**Kick-off memo: tractor front-end loader with bucket**

Dealers want a detachable loader for tractors of 145 to 275 hp. Farmers load manure, grain and soil with it for hours a day, in wet and dirt, and will not grease pivots. We plan 200 a year at a works cost of €9,500.

**Performance, on the tractor's 200 bar and 95 L/min**
- Bucket pivot at least 4.2 m above ground; level bucket down to 100 mm below it.
- At the pivot: 2,600 kg at full height, 40 kN net breakout on the ground.
- Full raise within 7 s.
- Dump 40° at full height, rollback 40° on the ground.
- Bucket angle held within 8° through the lift, without the driver's help. He cannot see the lip, but must know when it is level.
- Bumps on the road must be cushioned.

**Limits**
- 1,450 kg with bucket; 3.0 m wide at most, but wider than the 2.3 m over the tyres.
- One person parks it without tools or hoist.

**Interfaces**
- Two tractor towers, 1,270 mm apart, heads 110 mm wide. Each has an open seat for an 88.9 mm shaft, 2,120 mm above ground; a V seat for a 69.85 mm square bar on its corner, 168 mm ahead and 409 mm below; and a hole for a 34.9 mm pin, 15 mm ahead and 435 mm below.
- Front tyres run under the towers' planes: 1,500 mm high, axle 1,000 mm ahead of the shaft seat.
- Euro coupling, ISO 23206: hooks 1,000 mm apart on a 40 mm bar, eyes 700 mm apart, 20 mm lock pins. It locks from the seat; release by hand takes under 200 N.
- Bolt-on edge: eleven 5/8 in bolts at 228.6 mm pitch, one more 76.2 mm beyond each end.

**Shop**
We have sawing, machining, plate cutting, forming, tube bending, welding and painting. Regular suppliers cover castings, forgings, mouldings, springs, heat treatment, plating, hydraulics and rubber.

# The design

Positions are in the side view. Forces are at 200 bar.

**1. Get over the tyres**
The boom pivots 2,285 mm above ground, near the top of the upright. The bucket pivot is 2,570 mm ahead of it and 1,990 mm lower. A straight arm between them would have its centreline about 710 mm from the axle, inside the 750 mm tyre. So each arm is cranked, with its crook 1,880 mm above ground. The radius between the two pivots is 3,250 mm. The lift cylinder turns the boom 79° from the ground, which puts the bucket pivot at 4.43 m.

**2. Size the lift at the top, where leverage is poor**
At full height the lift cylinders act 382 mm from the boom pivot and the load 2,446 mm. Two 88.9 mm bores push 248 kN, so the gross lift is 248.3 × 381.8 / 2,446 = 38.8 kN. The loader's own weight takes an estimated 9.2 kN, which leaves 3,010 kg. An 82.55 mm bore would leave only 2,470 kg. The stroke is 774 mm.

The rod's pin sits low on the upright, so that on the ground the cylinders act 571 mm from the boom pivot. With the pin 50 mm higher they would act at 511 mm and leave 38.7 kN of breakout even before friction, short of your 40 kN. The low pin costs 290 mm of height, which the loader can spare.

**3. Hold the bucket level while the boom turns 79°**
A bucket locked to the boom would tip back by those 79°. Hydraulic levelling needs a valve that shares the oil correctly at every speed, and its errors add up. I choose a linkage. A levelling arm of 1,880 mm runs beside the boom's 1,842 mm, from the upright to a triangular pivot on the knee. The bucket cylinder hangs from that pivot.

With the bucket level, a bucket cylinder's 107 kN push puts 162 kN of compression into the levelling arm. Its 63.5 mm square tube with 6.35 mm wall has 1,348 mm², so the stress is 120 MPa. Estimated buckling load is 245 kN.

**4. Turn the bucket through 178°**
To dump 54° with the boom up, the adapter turns 133.5° on the boom. Rollback adds 44°. A cylinder pinned straight to the adapter would come too near its dead centres. Two rear links and a front link on each arm carry the motion instead. With the boom low, a stop between the adapter's cheeks ends the rollback on the boom's toe plates; with it high, a second stop ends the dump there. In other positions the pistons may end the travel.

**5. Put arm depth only where it is needed**
Mass and cost decide the arms. Each half is two facing channels of 4.76 mm S355, welded into a box 88.9 mm wide. The front half tapers from 445 to 197 mm deep, the rear half from 325 to 153 mm. Boxes of constant depth would add about 47 kg to the pair. Pressed or cast arms need tools that 400 arms a year would not repay; laser and press brake need none. Two torque tubes, 177.8 and 88.9 mm, make the arms move together.

**6. Pivots that nobody greases**
Greased steel bushes would be run dry, so all 26 bushes are self-lubricating nylon. The 22 pins are chromed 42CrMo4, 37.75 mm in diameter. The lift cylinder's base bush carries 124 kN / (75.2 × 37.75) = 44 MPa. The narrow link rings carry 66 MPa with the bucket level and will wear first. Both pressures are above what plain PA6 is usually allowed in a moving bearing, so a bush material rated for them, or wider bushes, must be chosen before release. A welded tab and one screw keep each pin from turning or walking out.

**7. Couple the bucket from the seat**
Hooks drop onto the adapter's top bar, guided by two ramps. Two spring-driven pins then enter the eyes. One lever draws both by about 60 mm, enough to clear the 45 mm gaps. The handle is cocked by hand in a notch. When the driver rolls back, a strip on the boom knocks it out. A powered lock would need another oil circuit.

The top bar is stock 40 mm round, used as sawn, as the standard asks. Stock of 38.1 mm would leave the hooks 1.9 mm looser.

**8. A thin bucket with a hard edge**
The bolt pattern spans 2,438 mm. With 76 mm beyond it at each end, the bucket is 2,591 mm wide. Shell and back are 4.76 mm S355 over five ribs. Lip, wear bars and side strips are 450 HB wear steel, because they slide on the ground or cut into the pile. Thicker sheet throughout would add mass where only the floor needs strength.

**9. Oil, shocks and road bumps**
Four steel lines, 15.9 × 1.6 mm, feed both arms. Hoop stress is 20 × 12.7 / 3.2 = 79 MPa. At 95 L/min the oil runs at 12.5 m/s, and at 20 m/s through the fittings' 10 mm bores, which is fast; larger tube would need more room under the cover. Two cross-port reliefs protect the bucket cylinders. A nitrogen accumulator on the raising circuit cushions the road. A kinked rod sliding in a guide on one bucket cylinder shows the driver when the bucket is level.

**10. Parking by one person**
Each arm carries a folding leg and a brace. Three holes in the leg suit uneven ground. Pins with clips hold them, and linch pins hold the tower pins, so neither needs tools.

**Making, at 200 a year**
- Flat plates: laser, in stock thicknesses, identical left and right where possible.
- Channels, bucket sheets, legs, cover: laser and press brake, with bend radii of about 1.3 to 3 thicknesses.
- Bars, torque tubes, levelling tubes: sawn stock.
- Bosses, sleeves, guides: turned, with chamfered mouths.
- Pivot pins: turned, induction-hardened, ground, tab welded on, chromed.
- Lip: laser, ground bevel, preheated for welding.
- Oil lines: CNC bent at one radius; fittings brazed on.
- Weldments: MIG in fixtures, blasted, painted with bores masked; bushes go in afterwards.
- Bought: cylinders, relief block, accumulator kit, hoses, fittings, quick couplings, clamps, fasteners, decals.

**Assembly**
1. Stick the decals on the uprights, facing the seat, and hang them.
2. Pin in the boom, already fitted with bushes, lines, cover and latch stop.
3. Fit lift cylinders, levelling pivots and levelling arms.
4. Pin on the adapter, then front links, bucket cylinders and rear links.
5. Add stands, the cylinders' hoses, accumulator and indicator. Lead the accumulator's hose up to the raising hose, join it and tie it. Screw on the quick couplings.
6. Fit lock pins, lever, handle, cross link and springs.
7. Hang the bucket, cycle, check for leaks.

**Check against the brief**
- Pivot height: met, 4.43 m against 4.2 m. Below ground: met, 130 mm against 100 mm.
- Lift at full height: to be tested; 3,010 kg before friction. Leverage is least at the top.
- Breakout: not shown. Gross is 248.3 × 571 / 2,570 = 55.2 kN. After the loader's weight, and with a tenth over for friction, (55.2 − 10.7) / 1.1 = 40.4 kN remains, 1% above your 40 kN on estimates. The weight has to be worked out from the model and the friction measured; if they fall short, the rod's pin must go lower.
- Raise time: to be tested. The volume gives 9.6 L / 95 L/min = 6.1 s, but cold oil in these lines may slow it.
- Dump: met, 54° against 40°. Rollback: met, 44° against 40°.
- Levelling: to be tested; estimated −0.8° to +4.6°.
- Level indication and road cushioning: fitted, to be tested.
- Mass: **missed**, about 1,520 kg. Bucket floor and levelling tubes are kept strong at that price. About 70 kg, and whatever the latch's flag, the couplings and a stronger floor add, must come out of the 12.7 mm plates; their strength has to be worked out first.
- Width: met, 2,610 mm over the side strips, within 3.0 m and wider than the 2.3 m over the tyres.
- Tyre clearance: met for the steelwork standing level, over 100 mm at the folded stand's foot; axle swing to be tested. The accumulator's hose hangs into the tyre's space until it is led up to the raising hose and tied.
- Bolt-on edge: met, thirteen 17.5 mm holes at your pitches. Towers: places met, with 119.5 mm between the plates for the 110 mm heads. The tower pin has only about 0.3 mm of play, so the welded bosses' tolerance has to be worked out.
- Euro coupling: gauges met; lock pins met, 19.8 mm with sliding play; bar diameter met, 40 mm.
- Locking from the seat: to be tested. It trips only with the bucket low, up to about 600 mm; the driver must roll back before lifting higher. Dumped aloft unlocked, the bucket can fall. A decal on the uprights, facing the seat, tells the driver to press the lip on the ground first, where an unlocked bucket swings away from the adapter. A flag on the lever must also show from the seat that it is still cocked: **missed**. Its height and its path past the boom in rollback have to be worked out, and whether he sees it over the bonnet has to be tried.
- Release force: to be tested; estimated 100 N.
- Greasing: pivots have no grease points, but their dry life isn't shown until the bushes are settled. The two lock-pin guides have nipples.
- Hours a day in wet and dirt: not shown; fatigue of the welds and bending of the pins have to be worked out.
- Parking without tools: met. Legs and tower pins need none. The oil lines end in screwed fittings, which would need a spanner, so four pairs of quick couplings come in the box, at some cost. With the pressure let off, they part by hand. One person without a hoist: to be tried, once the loader's balance on its legs and bucket is worked out. A short raising hose comes with them, so that the accumulator's tee stays on the loader.
- Cost: not costed; the parts list must be priced against your €9,500. Laser-cut plate, sawn stock and repeated pins and bosses serve it.

One more weak spot: the bucket cylinders' full rollback force, 42.5 kN on the middle of the lip, is estimated to bring the floor just to yield. That leaves no reserve: a thicker floor or closer ribs must be worked out before release.

The model that follows lacks four changes: the lighter plates, the latch's flag, the stronger floor and the better bushes. It also leaves out the decals, the quick couplings and the short raising hose, which are bought. The flag holds up release, because a bucket could fall. So does the mass, since the loader misses your memo until it comes down, and so do the floor and the bushes until they are settled.

design.py (build123d, millimetres) builds the pieces and their assembly, and ends with product, the parts list, where each made piece names the folder of its shop programs. Its other words: bodies: what moves as one, the first standing still; joins: how the copies of a body hold; joints: a tree, each at 0 in the pose drawn; stops: copies that meet at the end of a range; loops: pins that close a linkage; springs: their two ends; cables: drawn only; order: each copy with the way it comes from, and how far; show: about six seconds of the product at work; stands: false if it is held, hung or bolted down; mounted: what a wall, door or bench holds; bends: pressed aside as the other moves; part_of: the larger machine; digs: goes into the ground; carries: the load of its use; yearly: how many are made in a year; spec: the ratings, loads, sizes and flows of such a product. Part 1 of 3:

FILE: design.py
"""Self-levelling tractor front-end loader with Euro adapter and bucket."""
import math

from build123d import *


def polar(length, angle):
    return Vector(length * math.cos(math.radians(angle)), length * math.sin(math.radians(angle)))


def slope(a, b):
    return math.degrees(math.atan2(b.Y - a.Y, b.X - a.X))


def meet(p, a, q, b):
    """Where the line through p at angle a crosses the line through q at angle b."""
    return p + polar((q - p).cross(polar(1, b)).Z / math.sin(math.radians(b - a)), a)


def left_of(line, t):
    """The polyline that runs t to the left of this one."""
    normals = [polar(1, slope(a, b) + 90) for a, b in zip(line, line[1:])]
    return [p + (m + n) * (t / (1 + m.dot(n))) for p, m, n in zip(line, normals[:1] + normals, normals + normals[-1:])]


def points(*pairs):
    return [Vector(p) for p in pairs]


# Places are in the side view: back from the bucket's lip, and up from the stands' feet.
# Stock plate, and the inside radius of bends in it
THIN, SHEET, LIGHT, MEDIUM, HEAVY, THICK, BLOCK = 3.04, 4.76, 6.35, 9.53, 12.7, 15.88, 19.05
RADIUS = {THIN: 4, SHEET: 9.5, LIGHT: 9.5, MEDIUM: 15}
GAP = 0.3  # round a bar that is welded into a cut hole

# Pivots
BOOM_PIN, LEVEL_PIN, ROD_PIN = points((3625, 2485), (3800, 2650), (3370, 1935))
KNEE_PIN, TAIL_PIN, NOSE_PIN, BASE_PIN = points((1790, 2325), (1930, 2460), (1710, 2570), (2320, 2032))
LINK_PIN, ROCKER_PIN, TOP_PIN, TOE_PIN = points((915, 995), (1170, 675), (845, 715), (1055, 495))
# each pin with the direction of its tab
UPRIGHT_PINS = [(BOOM_PIN, -8), (LEVEL_PIN, -60), (ROD_PIN, 55)]
PIVOT_PINS = [(KNEE_PIN, 85), (TAIL_PIN, 170), (NOSE_PIN, -55)]
ADAPTER_PINS = [(TOE_PIN, 190), (TOP_PIN, -58)]
FORK_PINS = UPRIGHT_PINS + PIVOT_PINS + ADAPTER_PINS
KNEE_PINS = [(BASE_PIN, 204)]
LINK_PINS = [(ROCKER_PIN, 113), (LINK_PIN, -34)]
BORE, PIN_D, PIN_L, KNEE_PIN_L, LINK_PIN_L = 38.1, 37.75, 200, 168, 174.6
PIN_LEAD, PIN_PROUD = 3, 4
TAB_REACH, TAB_EYE, TAB_END, TAB_CRANK = 95, 30, 19, (36, 68)
BOSS_D, BOSS_SPIGOT, BOSS_PROUD = 63.5, 54, 16
SLEEVE_D, SEAT, BUSH_D, BUSH_BORE = 66.675, 47.6, 47.7, 38.25  # the forks shut the bushes in; damp swells them tight and closes the bore
SLEEVE_L, ROCKER_L, EYE_L, RING_L = 117.5, 133.4, 76.2, 25.4
DISC_D, DISC_THREAD = 60, 19  # M10 thread
VENT = 4  # lets hot air out of a tube that is welded shut
CLEAR = {8: 9, 10: 11, 12: 13.5, 16: 16.5}  # holes for screws and clevis pins

# Screws in tapped holes, and the latch's two posts, go in with threadlocker
HEXAGON = {8: (13, 5.3), 10: (16, 6.4), 12: (18, 7.5), 16: (24, 10)}  # across flats, head
NUT = {10: (8.4, 11.4), 12: (10.8, 14.4), 16: (14.8, 19.6)}  # hexagon, overall
CLEVIS = {12: (20, 4, 3.2, 5.5), 16: (25, 4.5, 4, 6)}  # head, its height, cross hole, that from the end

# Widths, from the middle of an arm
ARM_Y, ARM_W, FORK = 635, 88.9, 119.5
FORK_OUT = FORK / 2 + HEAVY
KNEE_OUT, KNEE_IN = ARM_W / 2 + LIGHT, EYE_L / 2 + 1
LINK_IN = ROCKER_L / 2 + 0.8
LINK_OUT = LINK_IN + THICK
RING_IN = 40

# Upright
CRADLE, CRADLE_D, CRADLE_RING = Vector(3805, 2320), 88.9, 140
THRUST, THRUST_W, THRUST_TURN = Vector(3637, 1911), 69.85, 45
MOUNT, MOUNT_BORE, MOUNT_D, MOUNT_L, MOUNT_HEAD, MOUNT_PLAY = Vector(3790, 1885), 34.925, 34.6, 205, 44.45, 5
MOUNT_NOSE, MOUNT_NOSE_L = 31.75, 25  # the largest shaft of a DIN 11023 linch pin
GRIP_OUT, GRIP_W, GRIP_SLOT = 34, 44, 22
LINCH_D, LINCH_L, LINCH_HEAD, LINCH_HOLE, LINCH_RING = 10, 42, 14, 10.5, 22.3
MOUNT_CROSS = 2 * (FORK_OUT + BOSS_PROUD) + MOUNT_PLAY + LINCH_HEAD / 2  # the play takes up the welded upright's tolerance
KIT_SCREWS = points((3565, 2044), (3565, 2007))  # hold the accumulator
WEB_LINE = points((3450, 1975), (3570, 2270), (3760, 2425))
CAP, CAP_H = Vector(3866, 2625), 105

# Boom: each half of an arm tapers about its centre line from the crook of the knee
CROOK = Vector(2123, 2080)
REAR_SLOPE, REAR_TAPER, REAR_DEPTH, REAR_L = 8.6, 3.3, 325, 1490
FRONT_SLOPE, FRONT_TAPER, FRONT_DEPTH, FRONT_L = 244.6, 4.7, 445, 1510
REAR_START = CROOK + polar(REAR_DEPTH / 2, REAR_SLOPE + 90)
FRONT_START = CROOK + polar(FRONT_DEPTH / 2, FRONT_SLOPE - 90)
KNEE = meet(2 * REAR_START - CROOK, REAR_SLOPE - REAR_TAPER, 2 * FRONT_START - CROOK, FRONT_SLOPE + FRONT_TAPER)
CAP_LINE = [KNEE + polar(440, FRONT_SLOPE + FRONT_TAPER), KNEE, KNEE + polar(515, REAR_SLOPE - REAR_TAPER)]
STRAP_LINE = [CROOK + polar(150, REAR_SLOPE + REAR_TAPER), CROOK, CROOK + polar(150, FRONT_SLOPE - FRONT_TAPER)]  # closes the crook
HEEL_WEB = REAR_START + polar(REAR_L + polar(RADIUS[SHEET] + SHEET, REAR_TAPER).Y + SHEET / 2, REAR_SLOPE)
TOE_CAP = FRONT_START + polar(FRONT_L + polar(RADIUS[SHEET] + SHEET, FRONT_TAPER).Y + SHEET / 2, FRONT_SLOPE)
BELLY = FRONT_SLOPE - FRONT_TAPER  # the front half's underside
BIG_TUBE_AT, BIG_TUBE_D, SMALL_TUBE_D = 1180, 177.8, 88.9
BIG_TUBE, SMALL_TUBE = FRONT_START + polar(BIG_TUBE_AT, FRONT_SLOPE), Vector(1282, 709)
TORQUE_L = 2 * (ARM_Y + ARM_W / 2 + HEAVY + 5)
TOE_WEB_LINE = [TOE_CAP + Vector(SHEET / 2, -94).rotate(Axis.Z, FRONT_SLOPE), *points((1085, 625), (1290, 575), (1337, 696))]
DRAIN_L, DRAIN_W = 30, 12  # the toe is open at the back, and drains at both ends of its lowest bend
TOE_R, TOE_NOTCH, TOE_NOTCH_W = 55, points((1145, 478), (1243, 529)), 20
BUFFER_L, BUFFER_W, BUFFER_SLOPE = 95, 12.7, 45
LEVEL_W, LEVEL_R, LEVEL_VENT = 63.5, 12.7, 30
EYE_D, EYE_FLAT = 88.9, 30  # a flat on each eye in place of a cope in the long tube
PIVOT_SPACER, PIVOT_SPACER_D = Vector(1808, 2530), 22.225
LINK_SPACER, LINK_SPACER_D = Vector(893, 905), 44.45
LEVEL_L, LEVEL_SLOPE = (LEVEL_PIN - TAIL_PIN).length, slope(TAIL_PIN, LEVEL_PIN)

# Cylinders: tube, bore, rod, then from the base pin: tube's start, chamber's ends, gland's face, weld seams
LIFT = dict(tube=101.6, bore=88.9, rod=50.8, start=85, low=110, high=910, face=979, boss=6, seams=[90])
TILT = dict(tube=95.25, bore=82.55, rod=44.45, start=40, low=655, high=1405, face=1480, boss=8, seams=[635, 85])
LIFT_RANGE, TILT_RANGE = (-30, 744), (-200, 400)
LIFT_SLOPE, TILT_SLOPE = slope(BASE_PIN, ROD_PIN), slope(NOSE_PIN, LINK_PIN)
CYLINDER_EYE, PORT_D, PORT_DEPTH, PORT_IN, OIL_WAY = 70, 19.05, 12, 5, 10  # 3/4-16 O-ring ports
ELBOW_H, ELBOW_NOSE, ELBOW_STUD, JIC_HEX, JIC_NOSE = 26, 34, 11, 22.2, 17  # SAE J514, size 8

# Stand
STAND_BOLT, FOOT_BOLT = points((1470, 815), (2050, 34))
LUG_H, LUG_IN = 52, 16.6
BRACE_PIN, STOW_PIN = (CROOK + polar(along, BELLY) + polar(LUG_H, BELLY + 90) for along in (1192, 580))
LEG_SLOPE, LEG_L = slope(STAND_BOLT, FOOT_BOLT), (FOOT_BOLT - STAND_BOLT).length
LEG_W, LEG_DEPTH, LEG_END, STAND_R = 86, 48, 24, 6.35
FOOT_W = LEG_W + 2 * SHEET + 0.8  # it rocks freely on its bolt, to lie flat on the ground
LEG_HOLES, LEG_STOW = (420, 472, 524), (STOW_PIN - STAND_BOLT).length
PROP_PIN, STAND_PIN = (STAND_BOLT + polar(along, LEG_SLOPE) for along in (LEG_HOLES[0], LEG_STOW))
BRACE_L, BRACE_H, BRACE_W, BRACE_WALL, BRACE_R, BRACE_END = (PROP_PIN - BRACE_PIN).length, 38.1, 31.75, 3, 5, 20
PROP_D, PROP_HOLE, PROP_BORE, PROP_L = 25.4, 25.5, 17, 74  # this sleeve carries the prop pin out to the leg's flanges
STOW_TURN, FOLD_TURN = slope(STAND_BOLT, STOW_PIN) - LEG_SLOPE, BELLY - 180 - slope(BRACE_PIN, PROP_PIN)
STAND_PIN_D, STAND_PIN_L, STAND_GRIP, STAND_CROSS, CLIP_HOLE = 15.875, 105, 45, 92, 4

# Adapter of the Euro type (ISO 23206): places are back from the top bar, square to the bucket's back, and up along it
TOP_BAR, BACK_SLOPE = Vector(698, 717), 25


def on_back(back, up):
    return TOP_BAR + polar(back, BACK_SLOPE) + polar(up, BACK_SLOPE + 90)


TOP_BAR_D = 40  # the standard's bar; the hooks' wider throat drops onto it
BAR_D, BAR_L = 50.8, 2 * (ARM_Y + FORK_OUT + 10)
PAD_FACE = -TOP_BAR_D / 2 - 0.5
BACK_FACE = PAD_FACE - MEDIUM
HEEL = on_back(BACK_FACE, -318)
BOTTOM_BAR, REAR_BAR = Vector(HEEL.X + MEDIUM + BAR_D / 2, 353), Vector(958, 432)
TIE_W, TIE_TURN = 50.8, 108
TIE = TOE_PIN + polar(TOE_R, TIE_TURN + 90) + polar(75, TIE_TURN)  # lands flat on the toe plates at 44 degrees of rollback
DUMP_TURN, DUMP_W, NOTCH_SLOPE = 133.5, 25.4, slope(*TOE_NOTCH)  # the dump stop lands flat in their notches
DUMP_SEAT = TOE_NOTCH[0] + Vector(60, (TOE_NOTCH_W - DUMP_W) / 2).rotate(Axis.Z, NOTCH_SLOPE)
DUMP_STOP = TOE_PIN + (DUMP_SEAT - TOE_PIN).rotate(Axis.Z, -DUMP_TURN)
HOOK_Y, EYE_Y, HOOK_T, HOOK_THROAT = 500, 350, 25.4, 41  # the Euro gauge: hooks 1,000 and eyes 700 apart
LOCK_GAP = 45  # for an eye, between two lock plates
LOCK_Y = EYE_Y - LOCK_GAP / 2 - HEAVY
RAMP_LEAN, RAMP_H, RAMP_LAND, RAMP_RUN, RAMP_PLAY = 75, 68, 14, 30, 3  # ramps on the top bar steer the hooks into place
LOCK_BACK, LOCK_UP, LOCK_BORE, LOCK_D, LOCK_L = 35, -330, 20.5, 19.8, 171
LOCK = on_back(LOCK_BACK, LOCK_UP)
LOCK_HEAD, LOCK_FORK, LINK_FORK, LOCK_ROOT, LOCK_TAIL, LOCK_SHOULDER = 31.75, 13, 8, 22, 15, 42
GUIDE_D, GUIDE_L, NIPPLE_TURN = 34.925, 58, -50

# Latch, standing cocked: places are across from the lever's post, and up from it
# The lever draws one pin by a slot and the other by the cross link; the handle rocks on it, into and out of the beam's notch
LEVER_ARM, LEVER_LEAD, LEVER_SWING, LEVER_SPARE = 90, 9, 36, 2  # the slot lies nearly square to the pin when this is furthest out
SLOT_OUT = LEVER_ARM * math.tan(math.radians(LEVER_LEAD))
LOCK_TRAVEL = SLOT_OUT + LEVER_ARM * math.tan(math.radians(LEVER_SWING - LEVER_LEAD))
COCKED_Y = LOCK_Y - GUIDE_L - LOCK_SHOULDER - LOCK_TRAVEL
POST_Y, POST_UP = COCKED_Y + SLOT_OUT, LOCK_UP + LEVER_ARM
LATCH_HOLE, POST_L, POST_THREAD, POST_PAD_D = 12.3, 40, 16, 36  # 12 mm clevis pins and ISO 7379 shoulder screws
HUB_D, HUB_HOLE, HUB_L, POST_FOOT, LEVER_FACE = 25.4, 25.5, POST_L - 0.6, LOCK_BACK - POST_L / 2, LOCK_BACK + MEDIUM / 2
HINGE, HINGE_OUT, SPRING_ARM = Vector(-100, -35), POST_L - MEDIUM - HUB_D / 2, 48
SPRING_POST, HANDLE_FACE = HINGE + Vector(0, SPRING_ARM), LEVER_FACE + POST_L - MEDIUM
HANDLE_LINE = points((0, -18), (0, 180), (162, 190), (200, 263), (64, 327))  # its rear face, back and up from beside the hinge
HANDLE_W, HANDLE_ROCK, HANDLE_FREE, NOTCH = 32, 12, 5, 7
BEAM_FRONT, BEAM_REAR, BEAM_TOP = POST_FOOT - MEDIUM - SHEET, 125, -118
LINK_EYE, FAR_EYE = polar(85, 80), Vector(POST_Y + COCKED_Y, -LEVER_ARM)
CROSS_L, CROSS_SLOPE, CROSS_W, CROSS_FACE = (FAR_EYE - LINK_EYE).length, slope(LINK_EYE, FAR_EYE), 25.4, LEVER_FACE + 0.5
CROSS_HOOK, HOOK_EYE, ANCHOR_L = Vector(70, 30), 9, 40
SPRING_START, SPRING_BACK = LINK_EYE + CROSS_HOOK.rotate(Axis.Z, CROSS_SLOPE) + Vector(HOOK_EYE, 0), CROSS_FACE + LIGHT / 2
SPRING_END = Vector(POST_Y + LOCK_Y - ANCHOR_L, SPRING_START.Y)
LATCH_SPRING = dict(wire=3.5, outer=28, length=SPRING_END.X - SPRING_START.X)
NOTCH_SPRING = dict(wire=2.5, outer=25, length=HANDLE_FACE - LEVER_FACE)
STOP, STOP_Y, STOP_W, STOP_REACH = Vector(1160, 815), 400, 35, 145  # from 36 degrees of rollback it rocks the handle, which then swings off its end
STOP_SCREWS = [STOP + Vector(along, 0) for along in (80, 120)]

# Bucket: sheets are given by their outer faces
BUCKET, BUCKET_W, LIP_W = Vector(0, 200), 2591, 203.2
LIP_BEVEL, LIP_LAND = 30, 3
LIP_RUN = (BLOCK - LIP_LAND) / math.tan(math.radians(LIP_BEVEL))
INSIDE_W = BUCKET_W - 2 * SHEET
LIP_PITCH, LIP_END, LIP_ROW, LIP_HOLE = 228.6, 76.2, 45, 17.5
LIP_HOLES = [k * LIP_PITCH for k in range(-5, 6)] + [s * (5 * LIP_PITCH + LIP_END) for s in (-1, 1)]
FLOOR, SHELL_R = BUCKET.Y + BLOCK, 14  # the floor laps onto the lip, and lies on the wear bars
SHELL_LINE = points((165, FLOOR), (553, FLOOR), (650, 249), (733, 308), (759, 410), (746, 501), (699, 614), (643, 688), (601.5, 832))
SHOULDER, TOP_SLOPE, RAIL_SLOPE = on_back(BACK_FACE, 129), 129.5, -39.5
BACK_START = meet(SHELL_LINE[1], slope(*SHELL_LINE[1:3]), Vector(0, FLOOR + SHEET), 0).X  # where it butts on the shell
BACK_LINE = points((BACK_START, FLOOR), (738, FLOOR), (HEEL.X, 288), HEEL, SHOULDER, SHOULDER + polar(238, TOP_SLOPE))
RAIL_TOP = [SHOULDER + polar(235, TOP_SLOPE) + polar(out, TOP_SLOPE + 90) for out in (SHEET, 77)]
RAIL_FOOT = meet(RAIL_TOP[1] + polar(SHEET, RAIL_SLOPE + 90), RAIL_SLOPE, left_of(SHELL_LINE, SHEET)[-1], slope(*SHELL_LINE[-2:]))
RAIL_LINE = RAIL_TOP + [RAIL_FOOT - polar(SHEET, RAIL_SLOPE + 90)]
RIM = points((402, 962), (48, 308))  # the end plates' front edge
HOOK_PAD_UP, HOOK_PAD_L, HOOK_PAD_W = -55, 340, 110
HEEL_LINE, HEEL_W = [on_back(BACK_FACE, -235), HEEL, Vector(HEEL.X, 320)], 1200
RIBS, HOOK_RIBS = (-HOOK_Y / 2, 0, HOOK_Y / 2), (-HOOK_Y, HOOK_Y)  # inside the back, each with a wear bar under it
TONGUE_UP, TONGUE_L = 38, 96  # a rib reaches through back and pad to the root of each hook
WEAR_L, WEAR_W = 520, 152.4  # their soles are flush with the lip's

# Oil lines, numbered from the front: rollback, dump, lower, raise
# The tractor's hoses join their rear ends, and the accumulator's tee goes into the raising hose
LINE_D, LINE_WALL, LINE_R, LINE_PITCH = 15.875, 1.6, 32, 32
CLAMP_H, CLAMP_W, CLAMP_Y = 15.5, 30, 248
LINE_Y = ARM_Y - KNEE_OUT - MEDIUM - CLAMP_H
ROW, ROW_SLOPE = Vector(1432, 1253), -8
LINE_KNEE, LINE_SLOPE, LINE_SPREAD = Vector(1987, 2182), 9.7, -55
CLAMPS = [LINE_KNEE + polar(along, LINE_SLOPE) for along in (320, 1250, 680)]  # on both arms, the far one and the near one
VALVE_W, VALVE_NUT, VALVE_SEAT, STAGGER = 60, 25, 35, 35  # every other nut stands out, for the spanner
STUB_L, SOCKET, TEE_D, TEE_L = 65, 10, 25.4, 32
COVER_L, COVER_GAP = 711, 27
COVER_H = CLAMP_H + COVER_GAP
PAD_HOLES = [LINE_PITCH * k for k in (1, -1, -3)]  # M8; the third takes the clamp of a grapple circuit
SADDLE_THREAD = 14
KIT, KIT_Y, KIT_THREAD = Vector(3511, 1990), 745, 18
KIT_FACE = ARM_Y + FORK_OUT - KIT_Y
HOSE_D, HOSE_R, HOSE_DROP, HOSE_TAIL = 20, 76, 425, 400  # the accumulator's hose

# Level indicator
INDICATOR_D, INDICATOR_L, INDICATOR_SLOPE, INDICATOR_EYE, KINK = 7.938, 2055, 64.3, 10.3, 20
GUIDE_AT, GUIDE_FOOT, GUIDE_STEM = 165, 25, 20
INDICATOR_PIN = LINK_PIN + polar(TAB_REACH, LINK_PINS[1][1])
INDICATOR_OFF = LINK_OUT + LIGHT + NUT[12][1] + INDICATOR_D / 2 + 0.3
INDICATOR_START = INDICATOR_PIN + polar(INDICATOR_EYE, INDICATOR_SLOPE + 90)
GUIDE = NOSE_PIN + polar(GUIDE_AT, TILT_SLOPE)
SIGHT = meet(INDICATOR_START, INDICATOR_SLOPE, GUIDE, TILT_SLOPE + 90)

UP = (Align.CENTER, Align.CENTER, Align.MIN)
DOWN = (Align.CENTER, Align.CENTER, Align.MAX)
ORIGIN = Vector(0, 0)


# Outlines and stock shapes
def outline(corners, radii=0):
    with BuildSketch() as sketch:
        with BuildLine():
            FilletPolyline(corners, radius=radii, close=True) if radii else Polyline(corners, close=True)
        make_face()
    return sketch.sketch


def belt(*lobes):
    """The outline that runs anticlockwise round (centre, radius) lobes; a negative radius is a hollow."""
    spans = []
    for (p, r), (q, s) in zip(lobes, lobes[1:] + lobes[:1]):
        p, q = Vector(p), Vector(q)
        out = polar(1, slope(p, q) - math.degrees(math.acos((r - s) / (q - p).length)))
        spans.append((p + out * r, q + out * s))
    with BuildSketch() as sketch:
        with BuildLine():
            for (a, b), (c, _) in zip(spans, spans[1:] + spans[:1]):
                Line(a, b)
                if b != c:
                    TangentArc(b, c, tangent=b - a)
        make_face()
    return sketch.sketch


def strip(line, t, r=None):
    """The section of a bent sheet that lies to the left of a line."""
    r = r or RADIUS[t]
    turns = [(b - a).cross(c - b).Z > 0 for a, b, c in zip(line, line[1:], line[2:])]
    radii = [0, *[r + t * left for left in turns], 0, 0, *[r + t * (not left) for left in turns[::-1]], 0]
    return outline(line + left_of(line, t)[::-1], radii)


def slot(a, b, width):
    return belt((a, width / 2), (b, width / 2))


def plate(shape, t, datum=ORIGIN, holes=(), windows=()):
    """An outline with its (centre, diameter) holes and windows, about its middle plane and its datum."""
    with BuildPart() as part:
        with BuildSketch(Plane(origin=-datum)):
            add(shape)
            for centre, d in holes:
                with Locations(Vector(centre)):
                    Circle(d / 2, mode=Mode.SUBTRACT)
            for window in windows:
                add(window, mode=Mode.SUBTRACT)
        extrude(amount=t / 2, both=True)
    return part.part


def folded(line, t, width, r=None):
    return plate(strip(line, t, r), width, line[0])


def ring(d, bore, length, edge=0):
    """Round bar, tube or disc about its middle."""
    with BuildPart() as part:
        Cylinder(d / 2, length)
        if bore:
            Hole(bore / 2)
        if edge:
            chamfer(part.edges().filter_by(GeomType.CIRCLE), edge)
    return part.part

def channel(side, width, floor, holes):
    """A bent U along x whose flanges have the given outline."""
    u = points((-width / 2, 50), (-width / 2, floor), (width / 2, floor), (width / 2, 50))
    with BuildPart() as part:
        with BuildSketch(Plane.ZY):
            add(strip(u, SHEET, STAND_R))
        extrude(amount=2 * LEG_L, both=True)
        add(plate(side, 2 * width, holes=holes), mode=Mode.INTERSECT)
    return part.part


def box_tube(length, height, width, wall, r):
    with BuildPart() as part:
        with BuildSketch(Plane.YZ):
            RectangleRounded(height, width, r)
            RectangleRounded(height - 2 * wall, width - 2 * wall, r - wall, mode=Mode.SUBTRACT)
        extrude(amount=length)
    return part.part


def bent(path, d, wall=0):
    with BuildPart() as part:
        with BuildSketch(Plane(path @ 0, z_dir=path % 0)):
            Circle(d / 2)
            if wall:
                Circle(d / 2 - wall, mode=Mode.SUBTRACT)
        sweep(path=path)
    return part.part


def seats(pins):
    """The holes for the bosses of these pins, and for the screws of their tabs."""
    return [(p, BOSS_SPIGOT + GAP) for p, _ in pins] + tab_holes(pins)


def tab_holes(pins):
    return [(p + polar(TAB_REACH, turn), CLEAR[12]) for p, turn in pins]

# Pins, bosses and bushes
def make_pivot_pin(length=PIN_L):
    with BuildPart() as pin:
        Cylinder(PIN_D / 2, length, align=DOWN)
        chamfer(pin.edges().filter_by(GeomType.CIRCLE).sort_by(Axis.Z)[0], PIN_LEAD)
    return pin.part


def make_knee_pin():
    return make_pivot_pin(KNEE_PIN_L)


def make_link_pin():
    with BuildPart() as pin:
        add(make_pivot_pin(LINK_PIN_L))
        with Locations(Location((0, 0, -LINK_PIN_L), (180, 0, 0))):
            Hole(5, DISC_THREAD)  # M10 for the disc
    return pin.part


def make_flat_tab(t=LIGHT):
    shape = belt((ORIGIN, TAB_EYE), ((TAB_REACH, 0), TAB_END))
    return plate(shape, t, holes=[(ORIGIN, PIN_D + GAP), ((TAB_REACH, 0), CLEAR[12])])


def make_cranked_tab():
    line = points((-2 * TAB_EYE, BOSS_PROUD), (TAB_CRANK[0], BOSS_PROUD), (TAB_CRANK[1], 0), (2 * TAB_REACH, 0))
    with BuildPart() as tab:
        with BuildSketch(Plane.XZ):
            add(strip(line, SHEET, STAND_R))
        extrude(amount=2 * TAB_EYE, both=True)
        add(make_flat_tab(4 * BOSS_PROUD), mode=Mode.INTERSECT)
    return tab.part


def make_retaining_disc():
    return ring(DISC_D, CLEAR[10], SHEET)


def make_boss(bore=BORE, spigot=HEAVY):
    with BuildPart() as boss:
        Cylinder(BOSS_D / 2, BOSS_PROUD, align=UP)
        Cylinder(BOSS_SPIGOT / 2, spigot, align=DOWN)
        Hole(bore / 2)
        ends = boss.edges().filter_by(GeomType.CIRCLE).group_by(Axis.Z)
        chamfer(ends[0] + ends[-1], 1)
    return boss.part


def make_knee_boss():
    return make_boss(spigot=KNEE_OUT - KNEE_IN)


def make_mount_boss():
    return make_boss(bore=MOUNT_BORE)


def make_sleeve(d=SLEEVE_D, length=SLEEVE_L):
    return ring(d, SEAT, length, 1)


def make_rocker_sleeve():
    return make_sleeve(length=ROCKER_L)


def make_link_ring():
    return make_sleeve(length=RING_L)


def make_levelling_eye():
    with BuildPart() as eye:
        add(make_sleeve(d=EYE_D))
        split(bisect_by=Plane.YZ.offset(EYE_FLAT), keep=Keep.BOTTOM)
    return eye.part


def make_bush(length=SLEEVE_L):
    return ring(BUSH_D, BUSH_BORE, length - 1, 1)  # self-lubricating nylon, which runs without grease


def make_rocker_bush():
    return make_bush(ROCKER_L)


def make_eye_bush():
    return make_bush(EYE_L)


def make_ring_bush():
    return make_bush(RING_L)


# Upright
def thrust_section(w):
    return outline([THRUST + polar(w / math.sqrt(2), THRUST_TURN + 45 + 90 * k) for k in range(4)])


def make_upright_plate():
    shape = outline([(3305, 1889), (3665, 1828), (3914, 1828), (3914, 2290), (3888, 2690), (3735, 2690), (3572, 2480)],
                    [42, 200, 50, 300, 35, 30, 200])
    holes = [(CRADLE, CRADLE_D + GAP), (MOUNT, BOSS_SPIGOT + GAP), *[(p, CLEAR[10]) for p in (*KIT_SCREWS, (3870, 2408))]]
    return plate(shape, HEAVY, BOOM_PIN, holes + seats(UPRIGHT_PINS), [thrust_section(THRUST_W + GAP)])


def make_upright_web():
    return folded(WEB_LINE, LIGHT, FORK)


def make_upright_cap():
    return plate(Rectangle(CAP_H, FORK), MEDIUM, holes=[((20, 0), CLEAR[10])])


def make_cradle_shaft():
    return ring(CRADLE_D, 0, 2 * (FORK_OUT + LIGHT + 5))


def make_cradle_ring():
    return ring(CRADLE_RING, CRADLE_D + GAP, LIGHT)


def make_thrust_block():
    return Box(THRUST_W, THRUST_W, 2 * (FORK_OUT + 5))


def make_mount_pin():
    with BuildPart() as pin:
        Cylinder(MOUNT_HEAD / 2, HEAVY, align=UP)
        Cylinder(MOUNT_D / 2, MOUNT_L - MOUNT_NOSE_L, align=DOWN)
        chamfer(pin.edges().filter_by(GeomType.CIRCLE).sort_by(Axis.Z)[0], 1)
        Cylinder(MOUNT_NOSE / 2, MOUNT_L, align=DOWN)
        chamfer(pin.edges().filter_by(GeomType.CIRCLE).sort_by(Axis.Z)[0], PIN_LEAD)
        with Locations(Plane.YZ.shift_origin((0, 0, -MOUNT_CROSS))):
            Hole(LINCH_HOLE / 2)
    return pin.part


def make_mount_grip():
    left, right = points((-GRIP_W / 2, GRIP_OUT), (GRIP_W / 2, GRIP_OUT))
    return plate(belt(((-16, 0), 0), ((16, 0), 0), (right, 20), (left, 20)), MEDIUM, windows=[slot(left, right, GRIP_SLOT)])


# Boom
def arm_channel(length, depth, taper):
    """Half of a tapered box along x, with its web's outer face at z = 0."""
    r, lean = RADIUS[SHEET], math.radians(taper)
    root = depth / 2 - (r + SHEET) / math.cos(lean)  # where the web runs into its bends
    tip = root - length * math.tan(lean)
    with BuildPart() as part:
        with BuildSketch(Plane(origin=(0, root, 0), x_dir=polar(1, 90 - taper), z_dir=polar(1, -taper))):
            with BuildLine():
                RadiusArc((0, 0), (r + SHEET, -r - SHEET), r + SHEET)
                Polyline((r + SHEET, -r - SHEET), (r + SHEET, -ARM_W / 2), (r, -ARM_W / 2), (r, -r - SHEET))
                RadiusArc((r, -r - SHEET), (0, -SHEET), -r)
                Line((0, -SHEET), (0, 0))
            make_face()
        extrude(amount=length / math.cos(lean))
        mirror(about=Plane.XZ)
        with BuildSketch():
            Polygon((0, -root), (length, -tip), (length, tip), (0, root), align=None)
        extrude(amount=-SHEET)
    return part.part


def make_rear_channel():
    return arm_channel(REAR_L, REAR_DEPTH, REAR_TAPER)


def make_front_channel():
    with BuildPart() as part:
        add(arm_channel(FRONT_L, FRONT_DEPTH, FRONT_TAPER))
        with Locations((BIG_TUBE_AT, 0)):
            Hole((BIG_TUBE_D + GAP) / 2, SHEET)
    return part.part


def make_knee_plate():
    shape = belt(((1775, 2337), 45), ((1765, 1890), 180), ((2235, 1717), -245), (BASE_PIN, 64), ((2528, 2060), -138), ((2345, 2287), 148))
    return plate(shape, LIGHT, KNEE_PIN, [(KNEE_PIN, SLEEVE_D + GAP)] + seats(KNEE_PINS))


def make_knee_cap():
    return folded(CAP_LINE, SHEET, ARM_W)


def make_crook_strap():
    return folded(STRAP_LINE, SHEET, ARM_W)


def make_heel_plate():
    return plate(belt((BOOM_PIN, 65), ((3515, 2455), 97)), MEDIUM, BOOM_PIN, [(BOOM_PIN, SLEEVE_D + GAP)])


def make_heel_web():
    depth = REAR_DEPTH - 2 * REAR_L * math.tan(math.radians(REAR_TAPER))
    return plate(Rectangle(depth, ARM_W), SHEET)


def make_toe_cap():
    depth = FRONT_DEPTH - 2 * FRONT_L * math.tan(math.radians(FRONT_TAPER))
    return plate(Rectangle(depth, ARM_W), SHEET, holes=[(ORIGIN, 6)])  # the hole vents the arm for welding


def make_toe_plate():
    shape = belt((TOE_PIN, TOE_R), ((1245, 590), 60), ((1495, 660), -120), (STAND_BOLT, 32), ((1458, 897), -32), (BIG_TUBE, 122),
                 ((1507, 1305), 50), (BIG_TUBE, 110), ((1150, 1025), -165), ((1235, 760), 100))
    holes = [(TOE_PIN, SLEEVE_D + GAP), (ROCKER_PIN, SLEEVE_D + GAP), (BIG_TUBE, BIG_TUBE_D + GAP), (SMALL_TUBE, SMALL_TUBE_D + GAP),
             (STAND_BOLT, CLEAR[16]), ((1476, 1227), CLEAR[12])]
    return plate(shape, HEAVY, TOE_PIN, holes, [slot((1310, 874), (1374, 878), 20), slot(*TOE_NOTCH, TOE_NOTCH_W)])


def make_toe_web():
    a, low, b = TOE_WEB_LINE[1:]
    bend = [low + polar(DRAIN_L, slope(low, a)), low, low + polar(DRAIN_L, slope(low, b))]
    with BuildPart() as web:
        add(folded(TOE_WEB_LINE, LIGHT, ARM_W))
        with Locations((0, 0, -ARM_W / 2), (0, 0, ARM_W / 2)):
            add(plate(outline(left_of(bend, -1) + left_of(bend, 3 * LIGHT)[::-1]), 2 * DRAIN_W, TOE_WEB_LINE[0]), mode=Mode.SUBTRACT)
    return web.part


def make_large_torque_tube():
    return ring(BIG_TUBE_D, BIG_TUBE_D - 2 * SHEET, TORQUE_L)


def make_small_torque_tube():
    return ring(SMALL_TUBE_D, SMALL_TUBE_D - 2 * SHEET, TORQUE_L)


def make_buffer_bar():
    return Box(BUFFER_W, BUFFER_W, BUFFER_L)


def make_stow_lug(up=26, down=26):
    return plate(belt(((-up, -LUG_H), 0), ((down, -LUG_H), 0), (ORIGIN, 20)), LIGHT, holes=[(ORIGIN, CLEAR[16])])


def make_brace_lug():
    return make_stow_lug(150, 45)  # its foot is centred on the brace's thrust


# Levelling linkage
def make_levelling_tube():
    with BuildPart() as tube:
        add(box_tube(LEVEL_L - 2 * EYE_FLAT, LEVEL_W, LEVEL_W, LIGHT, LEVEL_R))
        with Locations(Plane.XZ.offset(LEVEL_W / 2).shift_origin((LEVEL_VENT, -LEVEL_W / 2, 0))):
            Hole(VENT / 2, LIGHT)
    return tube.part


def make_pivot_plate():
    shape = belt((NOSE_PIN, 47), ((1590, 2370), -148), (KNEE_PIN + Vector(0, -15), 50), (TAIL_PIN + Vector(10, 0), 50))
    return plate(shape, HEAVY, KNEE_PIN, [(PIVOT_SPACER, PIVOT_SPACER_D + GAP)] + seats(PIVOT_PINS))


def make_pivot_spacer():
    return ring(PIVOT_SPACER_D, 0, 2 * (FORK_OUT + 3))


def make_rear_link():
    shape = belt((LINK_PIN, 58), ((990, 795), -65), (ROCKER_PIN, 50), ((1060, 850), 90))
    return plate(shape, THICK, ROCKER_PIN, [(p, BORE) for p, _ in LINK_PINS] + tab_holes(LINK_PINS))


def make_front_link_plate():
    holes = [(TOP_PIN, SLEEVE_D + GAP), (LINK_PIN, SLEEVE_D + GAP)]
    return plate(belt((TOP_PIN, 48), (LINK_PIN, 52)), HEAVY, TOP_PIN, holes)


def make_link_spacer():
    with BuildPart() as spacer:
        add(ring(LINK_SPACER_D, LINK_SPACER_D - 2 * SHEET, ARM_W))
        with Locations(Plane.XZ.offset(LINK_SPACER_D / 2)):
            Hole(VENT / 2, 2 * SHEET)
    return spacer.part


# Cylinders, bought; x runs along the rod
def barrel(size, eye, port_plane):
    r = size["tube"] / 2
    seams = [p for x in size["seams"] for p in ((x + 2, r), (x, r - 2), (x - 2, r))]
    with BuildPart() as part:
        with BuildSketch():
            Polygon((0, 0), (size["low"], 0), (size["low"], size["bore"] / 2), (size["high"], size["bore"] / 2),
                    (size["high"], size["rod"] / 2 + 0.05), (size["face"], size["rod"] / 2 + 0.05), (size["face"], r + 4),
                    (size["face"] - 32, r + 4), (size["face"] - 32, r), *seams, (size["start"], r), (size["start"], 30), (0, 30), align=None)
        revolve(axis=Axis.X)
        Cylinder(CYLINDER_EYE / 2, eye)
        Hole(SEAT / 2)
        for x in ports(size):
            with Locations(port_plane.shift_origin((x, 0, 0)).offset(r + size["boss"])):
                Cylinder(14, size["boss"] + 4, align=DOWN)
                CounterBoreHole(OIL_WAY / 2, PORT_D / 2, PORT_DEPTH, size["boss"] + 12)
    return part.part


def ports(size):
    return size["low"] + PORT_IN, size["high"] - PORT_IN


def piston_rod(size, eye, length, travel):
    tail, head = size["low"] - travel[0], size["high"] - travel[1]
    with BuildPart() as part:
        with BuildSketch():
            Polygon((tail, 0), (length, 0), (length, size["rod"] / 2), (head, size["rod"] / 2), (head, 32), (head - 10, 32),
                    (head - 10, size["bore"] / 2 - 0.05), (tail + 10, size["bore"] / 2 - 0.05), (tail + 10, 32), (tail, 32), align=None)
        revolve(axis=Axis.X)
        with Locations((length, 0)):
            Cylinder(CYLINDER_EYE / 2, eye)
            Hole(SEAT / 2)
    return part.part


def make_lift_barrel():
    return barrel(LIFT, EYE_L, Plane.ZX)


def make_lift_rod():
    return piston_rod(LIFT, SLEEVE_L, (ROD_PIN - BASE_PIN).length, LIFT_RANGE)


def make_tilt_barrel():
    return barrel(TILT, SLEEVE_L, Plane.XY)


def make_tilt_rod():
    return piston_rod(TILT, EYE_L, (LINK_PIN - NOSE_PIN).length, TILT_RANGE)


def make_port_elbow():
    with BuildPart() as elbow:
        with Locations((0, 0, -ELBOW_STUD)):
            Cylinder(PORT_D / 2, ELBOW_STUD + ELBOW_H, align=UP)
        with BuildSketch():  # locknut
            RegularPolygon(JIC_HEX / 2, 6, major_radius=False)
        extrude(amount=9)
        with Locations((0, 0, ELBOW_H)):
            Box(20, 20, 20)
            Cylinder(OIL_WAY / 2, ELBOW_STUD + ELBOW_H, align=DOWN, mode=Mode.SUBTRACT)
        with Locations(Plane.YZ.shift_origin((0, 0, ELBOW_H)).offset(ELBOW_NOSE)):
            Cylinder(PORT_D / 2, ELBOW_NOSE - 10, align=DOWN)
            Hole(OIL_WAY / 2 - 0.1, ELBOW_NOSE + 3)
    return elbow.part


# Adapter
def tie_section(play):
    w, t = TIE_W + play, MEDIUM + play
    corners = points((-play, -play), (w, -play), (w, t), (t, t), (t, w), (-play, w))
    return outline([TIE + p.rotate(Axis.Z, TIE_TURN) for p in corners])


BAR_HOLES = [(TOP_BAR, TOP_BAR_D + GAP), (BOTTOM_BAR, BAR_D + GAP), (REAR_BAR, BAR_D + GAP)]
BAR_LOBES = [(on_back(12, 12), 22), (on_back(-10, -330), 0), (BOTTOM_BAR + Vector(22, -14), 35)]


def make_adapter_cheek():
    shape = belt(*BAR_LOBES, (TOE_PIN, 60), (TOP_PIN, 48))
    return plate(shape, HEAVY, TOE_PIN, BAR_HOLES + seats(ADAPTER_PINS), [tie_section(GAP / 2)])


def make_lock_plate():
    shape = belt(*BAR_LOBES, (REAR_BAR, 42), (on_back(110, -135), 25), (on_back(30, 5), 25))
    return plate(shape, HEAVY, TOP_BAR, BAR_HOLES + [(LOCK, LOCK_BORE + GAP)])


def make_top_bar():
    return ring(TOP_BAR_D, 0, BAR_L)


def make_cross_tube():
    return ring(BAR_D, BAR_D - 2 * SHEET, BAR_L)


def make_cheek_tie():
    return plate(Polygon((0, 0), (TIE_W, 0), (TIE_W, MEDIUM), (MEDIUM, MEDIUM), (MEDIUM, TIE_W), (0, TIE_W), align=None), 2 * (FORK_OUT + 2))


def make_dump_stop():
    return Box(DUMP_W, DUMP_W, FORK)


def make_hook_ramp():
    root, foot = LOCK_Y + 2 * HEAVY + LOCK_GAP, HOOK_Y - HOOK_T / 2 - RAMP_PLAY
    return plate(outline([(root, 0), (foot, 0), (foot, RAMP_LAND), (foot - RAMP_RUN, RAMP_H), (root, RAMP_H)], [0, 0, 15, 15, 0]), HEAVY)


def make_latch_beam():
    """The handle stands in the notch at the slot's outer end."""
    line = points((BEAM_REAR, BEAM_TOP), (BEAM_FRONT, BEAM_TOP), (BEAM_FRONT, POST_UP - 30))
    height, middle = BEAM_TOP - POST_UP, POST_Y - HINGE.X
    spare = math.radians(LEVER_SPARE)
    end, catch = POST_Y + (HANDLE_W / 2 - HINGE.X) / math.cos(spare) + height * math.tan(spare), middle - HANDLE_W / 2
    front, rear = HANDLE_FACE - (height - HINGE.Y) * math.tan(math.radians(HANDLE_ROCK)), HANDLE_FACE + MEDIUM + 0.5
    with BuildPart() as beam:
        add(plate(strip(line, SHEET), 2 * LOCK_Y))
        with BuildSketch(Plane.XZ.offset(-BEAM_TOP)):
            Polygon((front, POST_Y), (rear - NOTCH, POST_Y), (rear - NOTCH, catch), (rear, catch), (rear, end), (front, end), align=None)
        extrude(amount=SHEET, mode=Mode.SUBTRACT)
        with Locations(Plane.YZ.offset(BEAM_FRONT).shift_origin((BEAM_FRONT, POST_UP, POST_Y))):
            Hole(5, 2 * SHEET)  # M10 for the lever's post
    return beam.part


def make_post_pad():
    return ring(POST_PAD_D, 10, MEDIUM)  # tapped M10 together with the beam


def make_lock_guide():
    with BuildPart() as guide:
        add(ring(GUIDE_D, LOCK_BORE, GUIDE_L, 1))
        with Locations(Plane.YZ.offset(GUIDE_D / 2)):
            Hole(3, GUIDE_D / 2)  # M6 for the grease nipple
    return guide.part


def make_spring_anchor():
    eye = Vector(HOOK_EYE - ANCHOR_L, 0)
    return plate(belt(((0, -15), 0), ((0, 15), 0), (eye, HOOK_EYE)), LIGHT, holes=[(eye, 7)])


def make_handle_lock_pin(fork=LOCK_FORK):
    with BuildPart() as pin:
        with BuildSketch(Plane.XZ):
            Polygon((0, -LOCK_TAIL), (LOCK_HEAD / 2, -LOCK_TAIL), (LOCK_HEAD / 2, LOCK_SHOULDER), (LOCK_D / 2, LOCK_SHOULDER),
                    (LOCK_D / 2, LOCK_L - 4), (LOCK_D / 2 - 2.5, LOCK_L), (0, LOCK_L), align=None)
        revolve(axis=Axis.Z)
        with Locations((0, 0, LOCK_ROOT)):
            Box(fork, LOCK_HEAD + 1, 2 * LOCK_ROOT, align=DOWN, mode=Mode.SUBTRACT)
        with Locations(Plane.YZ):
            Hole(LATCH_HOLE / 2)
    return pin.part


def make_link_lock_pin():
    return make_handle_lock_pin(LINK_FORK)

def make_latch_lever():
    near, far = (polar(reach, LEVER_LEAD - 90) for reach in (LEVER_ARM - 1, LEVER_ARM + 12))
    shape = belt((far, 15), (LINK_EYE, 15), (SPRING_POST + Vector(-14, 5), 16), (HINGE + Vector(-20, -9), 12), ((-30, -86), -30))
    holes = [(ORIGIN, HUB_HOLE), (LINK_EYE, LATCH_HOLE), (SPRING_POST, 10)]  # the last is M10
    return plate(shape, MEDIUM, holes=holes, windows=[slot(near, far, LATCH_HOLE)])


def make_latch_hub():
    return ring(HUB_D, LATCH_HOLE, HUB_L)

def make_hinge_ear():
    r = HUB_D / 2
    return plate(belt(((-HINGE_OUT, r), 0), ((-HINGE_OUT, -r), 0), (ORIGIN, r)), SHEET, holes=[(ORIGIN, LATCH_HOLE)])


def make_latch_handle():
    with BuildPart() as handle:
        add(plate(strip(HANDLE_LINE, MEDIUM), HANDLE_W))
        with BuildSketch(Plane.YZ):
            add(slot((SPRING_ARM - 4.5, 0), (SPRING_ARM, 0), CLEAR[12]))
        extrude(amount=-MEDIUM, mode=Mode.SUBTRACT)
    return handle.part


def make_cross_link():
    step = LOCK_BACK - SPRING_BACK
    line = points((-CROSS_W, 0), (150, 0), (210, step), (CROSS_L + CROSS_W, step))
    half, ends = CROSS_W / 2, points((0, 0), (CROSS_L, 0))
    shape = belt((ends[0], half), (ends[1], half), ((CROSS_HOOK.X, half + 4), -4), (CROSS_HOOK, HOOK_EYE), ((CROSS_HOOK.X - 35, half + 12), -12))
    with BuildPart() as link:
        with BuildSketch(Plane.XZ):
            add(strip(line, LIGHT))
        extrude(amount=2 * CROSS_W, both=True)
        add(plate(shape, 50, holes=[(ends[0], LATCH_HOLE), (ends[1], LATCH_HOLE), (CROSS_HOOK, 7)]), mode=Mode.INTERSECT)
    return link.part


def coil(wire, outer, length):
    with BuildPart() as spring:
        Cylinder(outer / 2, length, align=UP)
        Hole(outer / 2 - wire)
    return spring.part


def make_latch_spring():
    return coil(**LATCH_SPRING)


def make_notch_spring():
    return coil(**NOTCH_SPRING)


def make_stop_lug():
    shape = outline([SMALL_TUBE + p for p in points((-30, 20), (30, 20), (18, 125), (-60, 125), (-60, 80))], [0, 0, 10, 10, 10])
    return plate(shape, MEDIUM, SMALL_TUBE, [(SMALL_TUBE, SMALL_TUBE_D), *[(p, CLEAR[10]) for p in STOP_SCREWS]])


def make_latch_stop():
    with BuildPart() as stop:
        add(plate(strip(points((0, STOP_REACH), (0, 0), (145, 0)), LIGHT), STOP_W))
        with BuildSketch(Plane.XZ):
            with Locations([p - STOP for p in STOP_SCREWS]):
                SlotOverall(22, CLEAR[10])
        extrude(amount=-LIGHT, mode=Mode.SUBTRACT)
    return stop.part


# Bucket
def make_bucket_shell():
    return folded(SHELL_LINE, SHEET, INSIDE_W, SHELL_R)


def make_bucket_back():
    with BuildPart() as back:
        add(folded(BACK_LINE, SHEET, INSIDE_W))
        for a, b in zip(BACK_LINE[:4], BACK_LINE[1:]):  # slots through which the ribs are welded
            with BuildSketch(Plane((a + b) / 2 - BACK_LINE[0], b - a, polar(1, slope(a, b) + 90))):
                with Locations([(0, y) for y in RIBS + HOOK_RIBS]):
                    SlotOverall((b - a).length - 70, 10)
            extrude(amount=SHEET, mode=Mode.SUBTRACT)
        with Locations([Location(on_back(BACK_FACE, TONGUE_UP) - BACK_LINE[0] + Vector(0, 0, y), BACK_SLOPE) for y in HOOK_RIBS]):
            Box(2 * SHEET + 1, TONGUE_L + 2, HEAVY + GAP, mode=Mode.SUBTRACT)
    return back.part


def make_bucket_rib():
    back, shell = left_of(BACK_LINE, SHEET), SHELL_LINE
    tip, top = (shell[1] + shell[2]) / 2, (shell[7] + shell[8] * 2) / 3
    corners = [tip, Vector(tip.X, back[0].Y), *back[1:4], meet(back[3], BACK_SLOPE + 90, top, BACK_SLOPE), top, *shell[7:1:-1]]
    return plate(outline(corners, [0, 0, *[RADIUS[SHEET]] * 3, 0, 0, SHELL_R, *[0] * 5]), HEAVY, BUCKET)


def make_hook_rib():
    inside, half = BACK_FACE - SHEET, TONGUE_L / 2
    tongue = [on_back(back, TONGUE_UP + up) for back, up in ((inside, -half), (PAD_FACE, 12 - half), (PAD_FACE, half - 12), (inside, half))]
    with BuildPart() as rib:
        add(make_bucket_rib())
        add(plate(outline(tongue), HEAVY, BUCKET))
    return rib.part


def make_wear_bar():
    return plate(Rectangle(WEAR_L, WEAR_W), BLOCK)


def make_top_rail():
    return folded(RAIL_LINE, SHEET, INSIDE_W)


def make_lip():
    with BuildPart() as lip:
        with BuildSketch(Plane.XZ):
            Polygon((0, 0), (LIP_W, 0), (LIP_W, BLOCK), (LIP_RUN, BLOCK), (0, LIP_LAND), align=None)
        extrude(amount=BUCKET_W / 2, both=True)
        with Locations([(LIP_ROW, y) for y in LIP_HOLES]):
            Hole(LIP_HOLE / 2)
    return lip.part


def make_end_plate():
    low = BUCKET.Y
    shape = outline([*RIM, (RIM[1].X, FLOOR), (LIP_W, FLOOR), (LIP_W, low), (724, low), (811, 287), (811, 418), (621, 826), (468, 1012)])
    return plate(shape, SHEET, BUCKET, [((599, 619), CLEAR[12]), ((451, 343), CLEAR[12])])


def make_side_cutter():
    return plate(outline([*RIM, (168, RIM[1].Y), (487, 915)], [0, 0, 0, 15]), MEDIUM, BUCKET)


def make_skid_strip():
    return plate(outline([BUCKET, (460, BUCKET.Y), (460, RIM[1].Y), (0, RIM[1].Y)], [0, 0, 5, 5]), MEDIUM, BUCKET)


def make_lifting_lug():
    rail, shell = RAIL_LINE[1:], left_of(SHELL_LINE, SHEET)
    root = [(shell[5] + shell[6] * 3) / 4, shell[6], shell[7], (shell[7] * 2 + shell[8]) / 3, rail[1] * 0.9 + rail[0] * 0.1, rail[0] * 0.95 + rail[1] * 0.05]
    shape = outline(root + points((372, 935), (385, 862), (500, 815), (595, 640), (688, 570)), [0, SHELL_R, 0, 0, 0, 0, 30, 40, 70, 150, 8])
    return plate(shape, BLOCK, BUCKET, [((416, 900), 30)])


def make_hook():
    throat = Vector(PAD_FACE + HOOK_THROAT / 2, (TOP_BAR_D - HOOK_THROAT) / 2)  # it rests on the bar
    shape = outline([(PAD_FACE, 9), (15, 9), (15, -40), (58, -40), (58, 35), (PAD_FACE, 105)], [0, 0, 0, 22, 40, 0])
    return plate(shape, HOOK_T, windows=[slot(throat, throat - Vector(0, 60), HOOK_THROAT)])


def make_hook_pad():
    window = Pos(TONGUE_UP - HOOK_PAD_UP, 0) * Rectangle(TONGUE_L + 2, HEAVY + GAP)
    return plate(RectangleRounded(HOOK_PAD_L, HOOK_PAD_W, 25), MEDIUM, windows=[window])


def make_heel_pad():
    return folded(HEEL_LINE, MEDIUM, HEEL_W)


def make_lock_eye():
    heel = left_of(HEEL_LINE, MEDIUM)[1]
    shape = belt((heel + polar(75, BACK_SLOPE + 90), 0), (heel, 0), (heel - Vector(0, 33), 0), (LOCK, 30))
    return plate(shape, HOOK_T, LOCK, [(LOCK, LOCK_BORE + 1.5)])


# Stand
def make_stand_leg():
    knee = 14 - LEG_DEPTH
    side = belt((ORIGIN, LEG_END), ((45, knee), 0), ((45, -LEG_DEPTH), 0), ((LEG_L - 45, -LEG_DEPTH), 0), ((LEG_L - 45, knee), 0), ((LEG_L, 0), LEG_END))
    return channel(side, LEG_W, -LEG_DEPTH, [((x, 0), CLEAR[16]) for x in (0, *LEG_HOLES, LEG_STOW, LEG_L)])


def make_stand_foot():
    sole = -FOOT_BOLT.Y
    side = outline([(-140, sole), (120, sole), (120, sole + 13), (35, 22), (-70, 22), (-140, sole + 13)], [0, 0, 0, 20, 20, 0])
    return channel(side, FOOT_W, sole, [(ORIGIN, CLEAR[16])])


def make_stand_brace():
    with BuildPart() as brace:
        add(box_tube(BRACE_L + 2 * BRACE_END, BRACE_H, BRACE_W, BRACE_WALL, BRACE_R))
        with Locations((BRACE_END, 0)):
            Hole(CLEAR[16] / 2)
        with Locations((BRACE_END + BRACE_L, 0)):
            Hole(PROP_HOLE / 2)
    return brace.part


def make_prop_sleeve():
    return ring(PROP_D, PROP_BORE, PROP_L)


def make_stand_pin():
    with BuildPart() as pin:
        with Locations((0, 0, STAND_GRIP)):
            Cylinder(STAND_PIN_D / 2, STAND_GRIP + STAND_PIN_L, align=DOWN)
        chamfer(pin.edges().filter_by(GeomType.CIRCLE), 1.5)
        with Locations(Plane.YZ.shift_origin((0, 0, -STAND_CROSS))):
            Hole(CLIP_HOLE / 2)
    return pin.part


def make_stand_pin_collar():
    return ring(55, STAND_PIN_D + GAP, SHEET)


# Oil lines, about the middle of their row on the torque tube
def across(p, y):
    return Vector(p.X, y, p.Y)


def along_line(k, length, y=LINE_Y):
    """A point of line k on the rear half of the arm."""
    return across(LINE_KNEE + polar(length, LINE_SLOPE) + polar((k - 1.5) * LINE_PITCH, LINE_SLOPE - 90), y)


def in_row(k, y, height=0):
    return across(ROW + polar((k - 1.5) * LINE_PITCH, ROW_SLOPE) + polar(height, ROW_SLOPE + 90), y)


def nut_face(k):
    return VALVE_W / 2 + VALVE_NUT + STAGGER * (k % 2)


def line_corners(k, s):
    knee = along_line(k, (k - 1.5) * LINE_PITCH * math.tan(math.radians(LINE_SPREAD - LINE_SLOPE + 90)), s * LINE_Y)
    return [in_row(k, s * (nut_face(k) - VALVE_SEAT)), in_row(k, s * LINE_Y), knee]


def branch(k, s):
    """Where the hose of line k leaves it, and which way."""
    if k < 2:
        return in_row(k, s * (440 + 40 * k)), across(polar(1, ROW_SLOPE + 90), 0)
    if k == 2:
        return along_line(k, 920 if s > 0 else 760, s * LINE_Y), Vector(0, -s, 0)
    return along_line(k, 760, s * LINE_Y), across(polar(1, LINE_SLOPE - 90), 0)


def feed_path(k):
    hump = [along_line(k, at, LINE_Y - out) for at, out in ((630, 0), (680, 40), (760, 40), (810, 0))] * (k == 2)
    jog, end = (1460, 1610 - STAGGER * (k % 2)) if k < 3 else (1330, 1450)
    return line_path(line_corners(k, 1) + hump + [along_line(k, jog), along_line(k, end, LINE_Y - 0.28 * (end - jog))])


def cross_path(k):
    start, way = branch(k, -1)
    return line_path(line_corners(k, -1)[:1 if k < 2 else 3] + [start, start + way * STUB_L])


def line_path(corners):
    with BuildLine() as path:
        FilletPolyline([p - across(ROW, 0) for p in corners], radius=LINE_R)
    return path.wires()[0]


def make_feed_line(k):
    start, way = branch(k, 1)
    with BuildPart() as line:
        add(bent(feed_path(k), LINE_D, LINE_WALL))
        with Locations(Plane(start - across(ROW, 0), z_dir=way)):
            Cylinder(OIL_WAY / 2, LINE_D, align=UP, mode=Mode.SUBTRACT)
    return line.part


def make_cross_line(k):
    return bent(cross_path(k), LINE_D, LINE_WALL)


def make_saddle_tee():
    with BuildPart() as tee:  # its saddle wraps half the tube, and carries the load round the branch hole
        Cylinder(TEE_D / 2, TEE_L, rotation=(0, 90, 0))
        split(bisect_by=Plane.XY)
        Cylinder(PORT_D / 2, STUB_L, align=UP)
        Hole(OIL_WAY / 2)
        Cylinder(LINE_D / 2 + 0.05, TEE_L, rotation=(0, 90, 0), mode=Mode.SUBTRACT)
    return tee.part
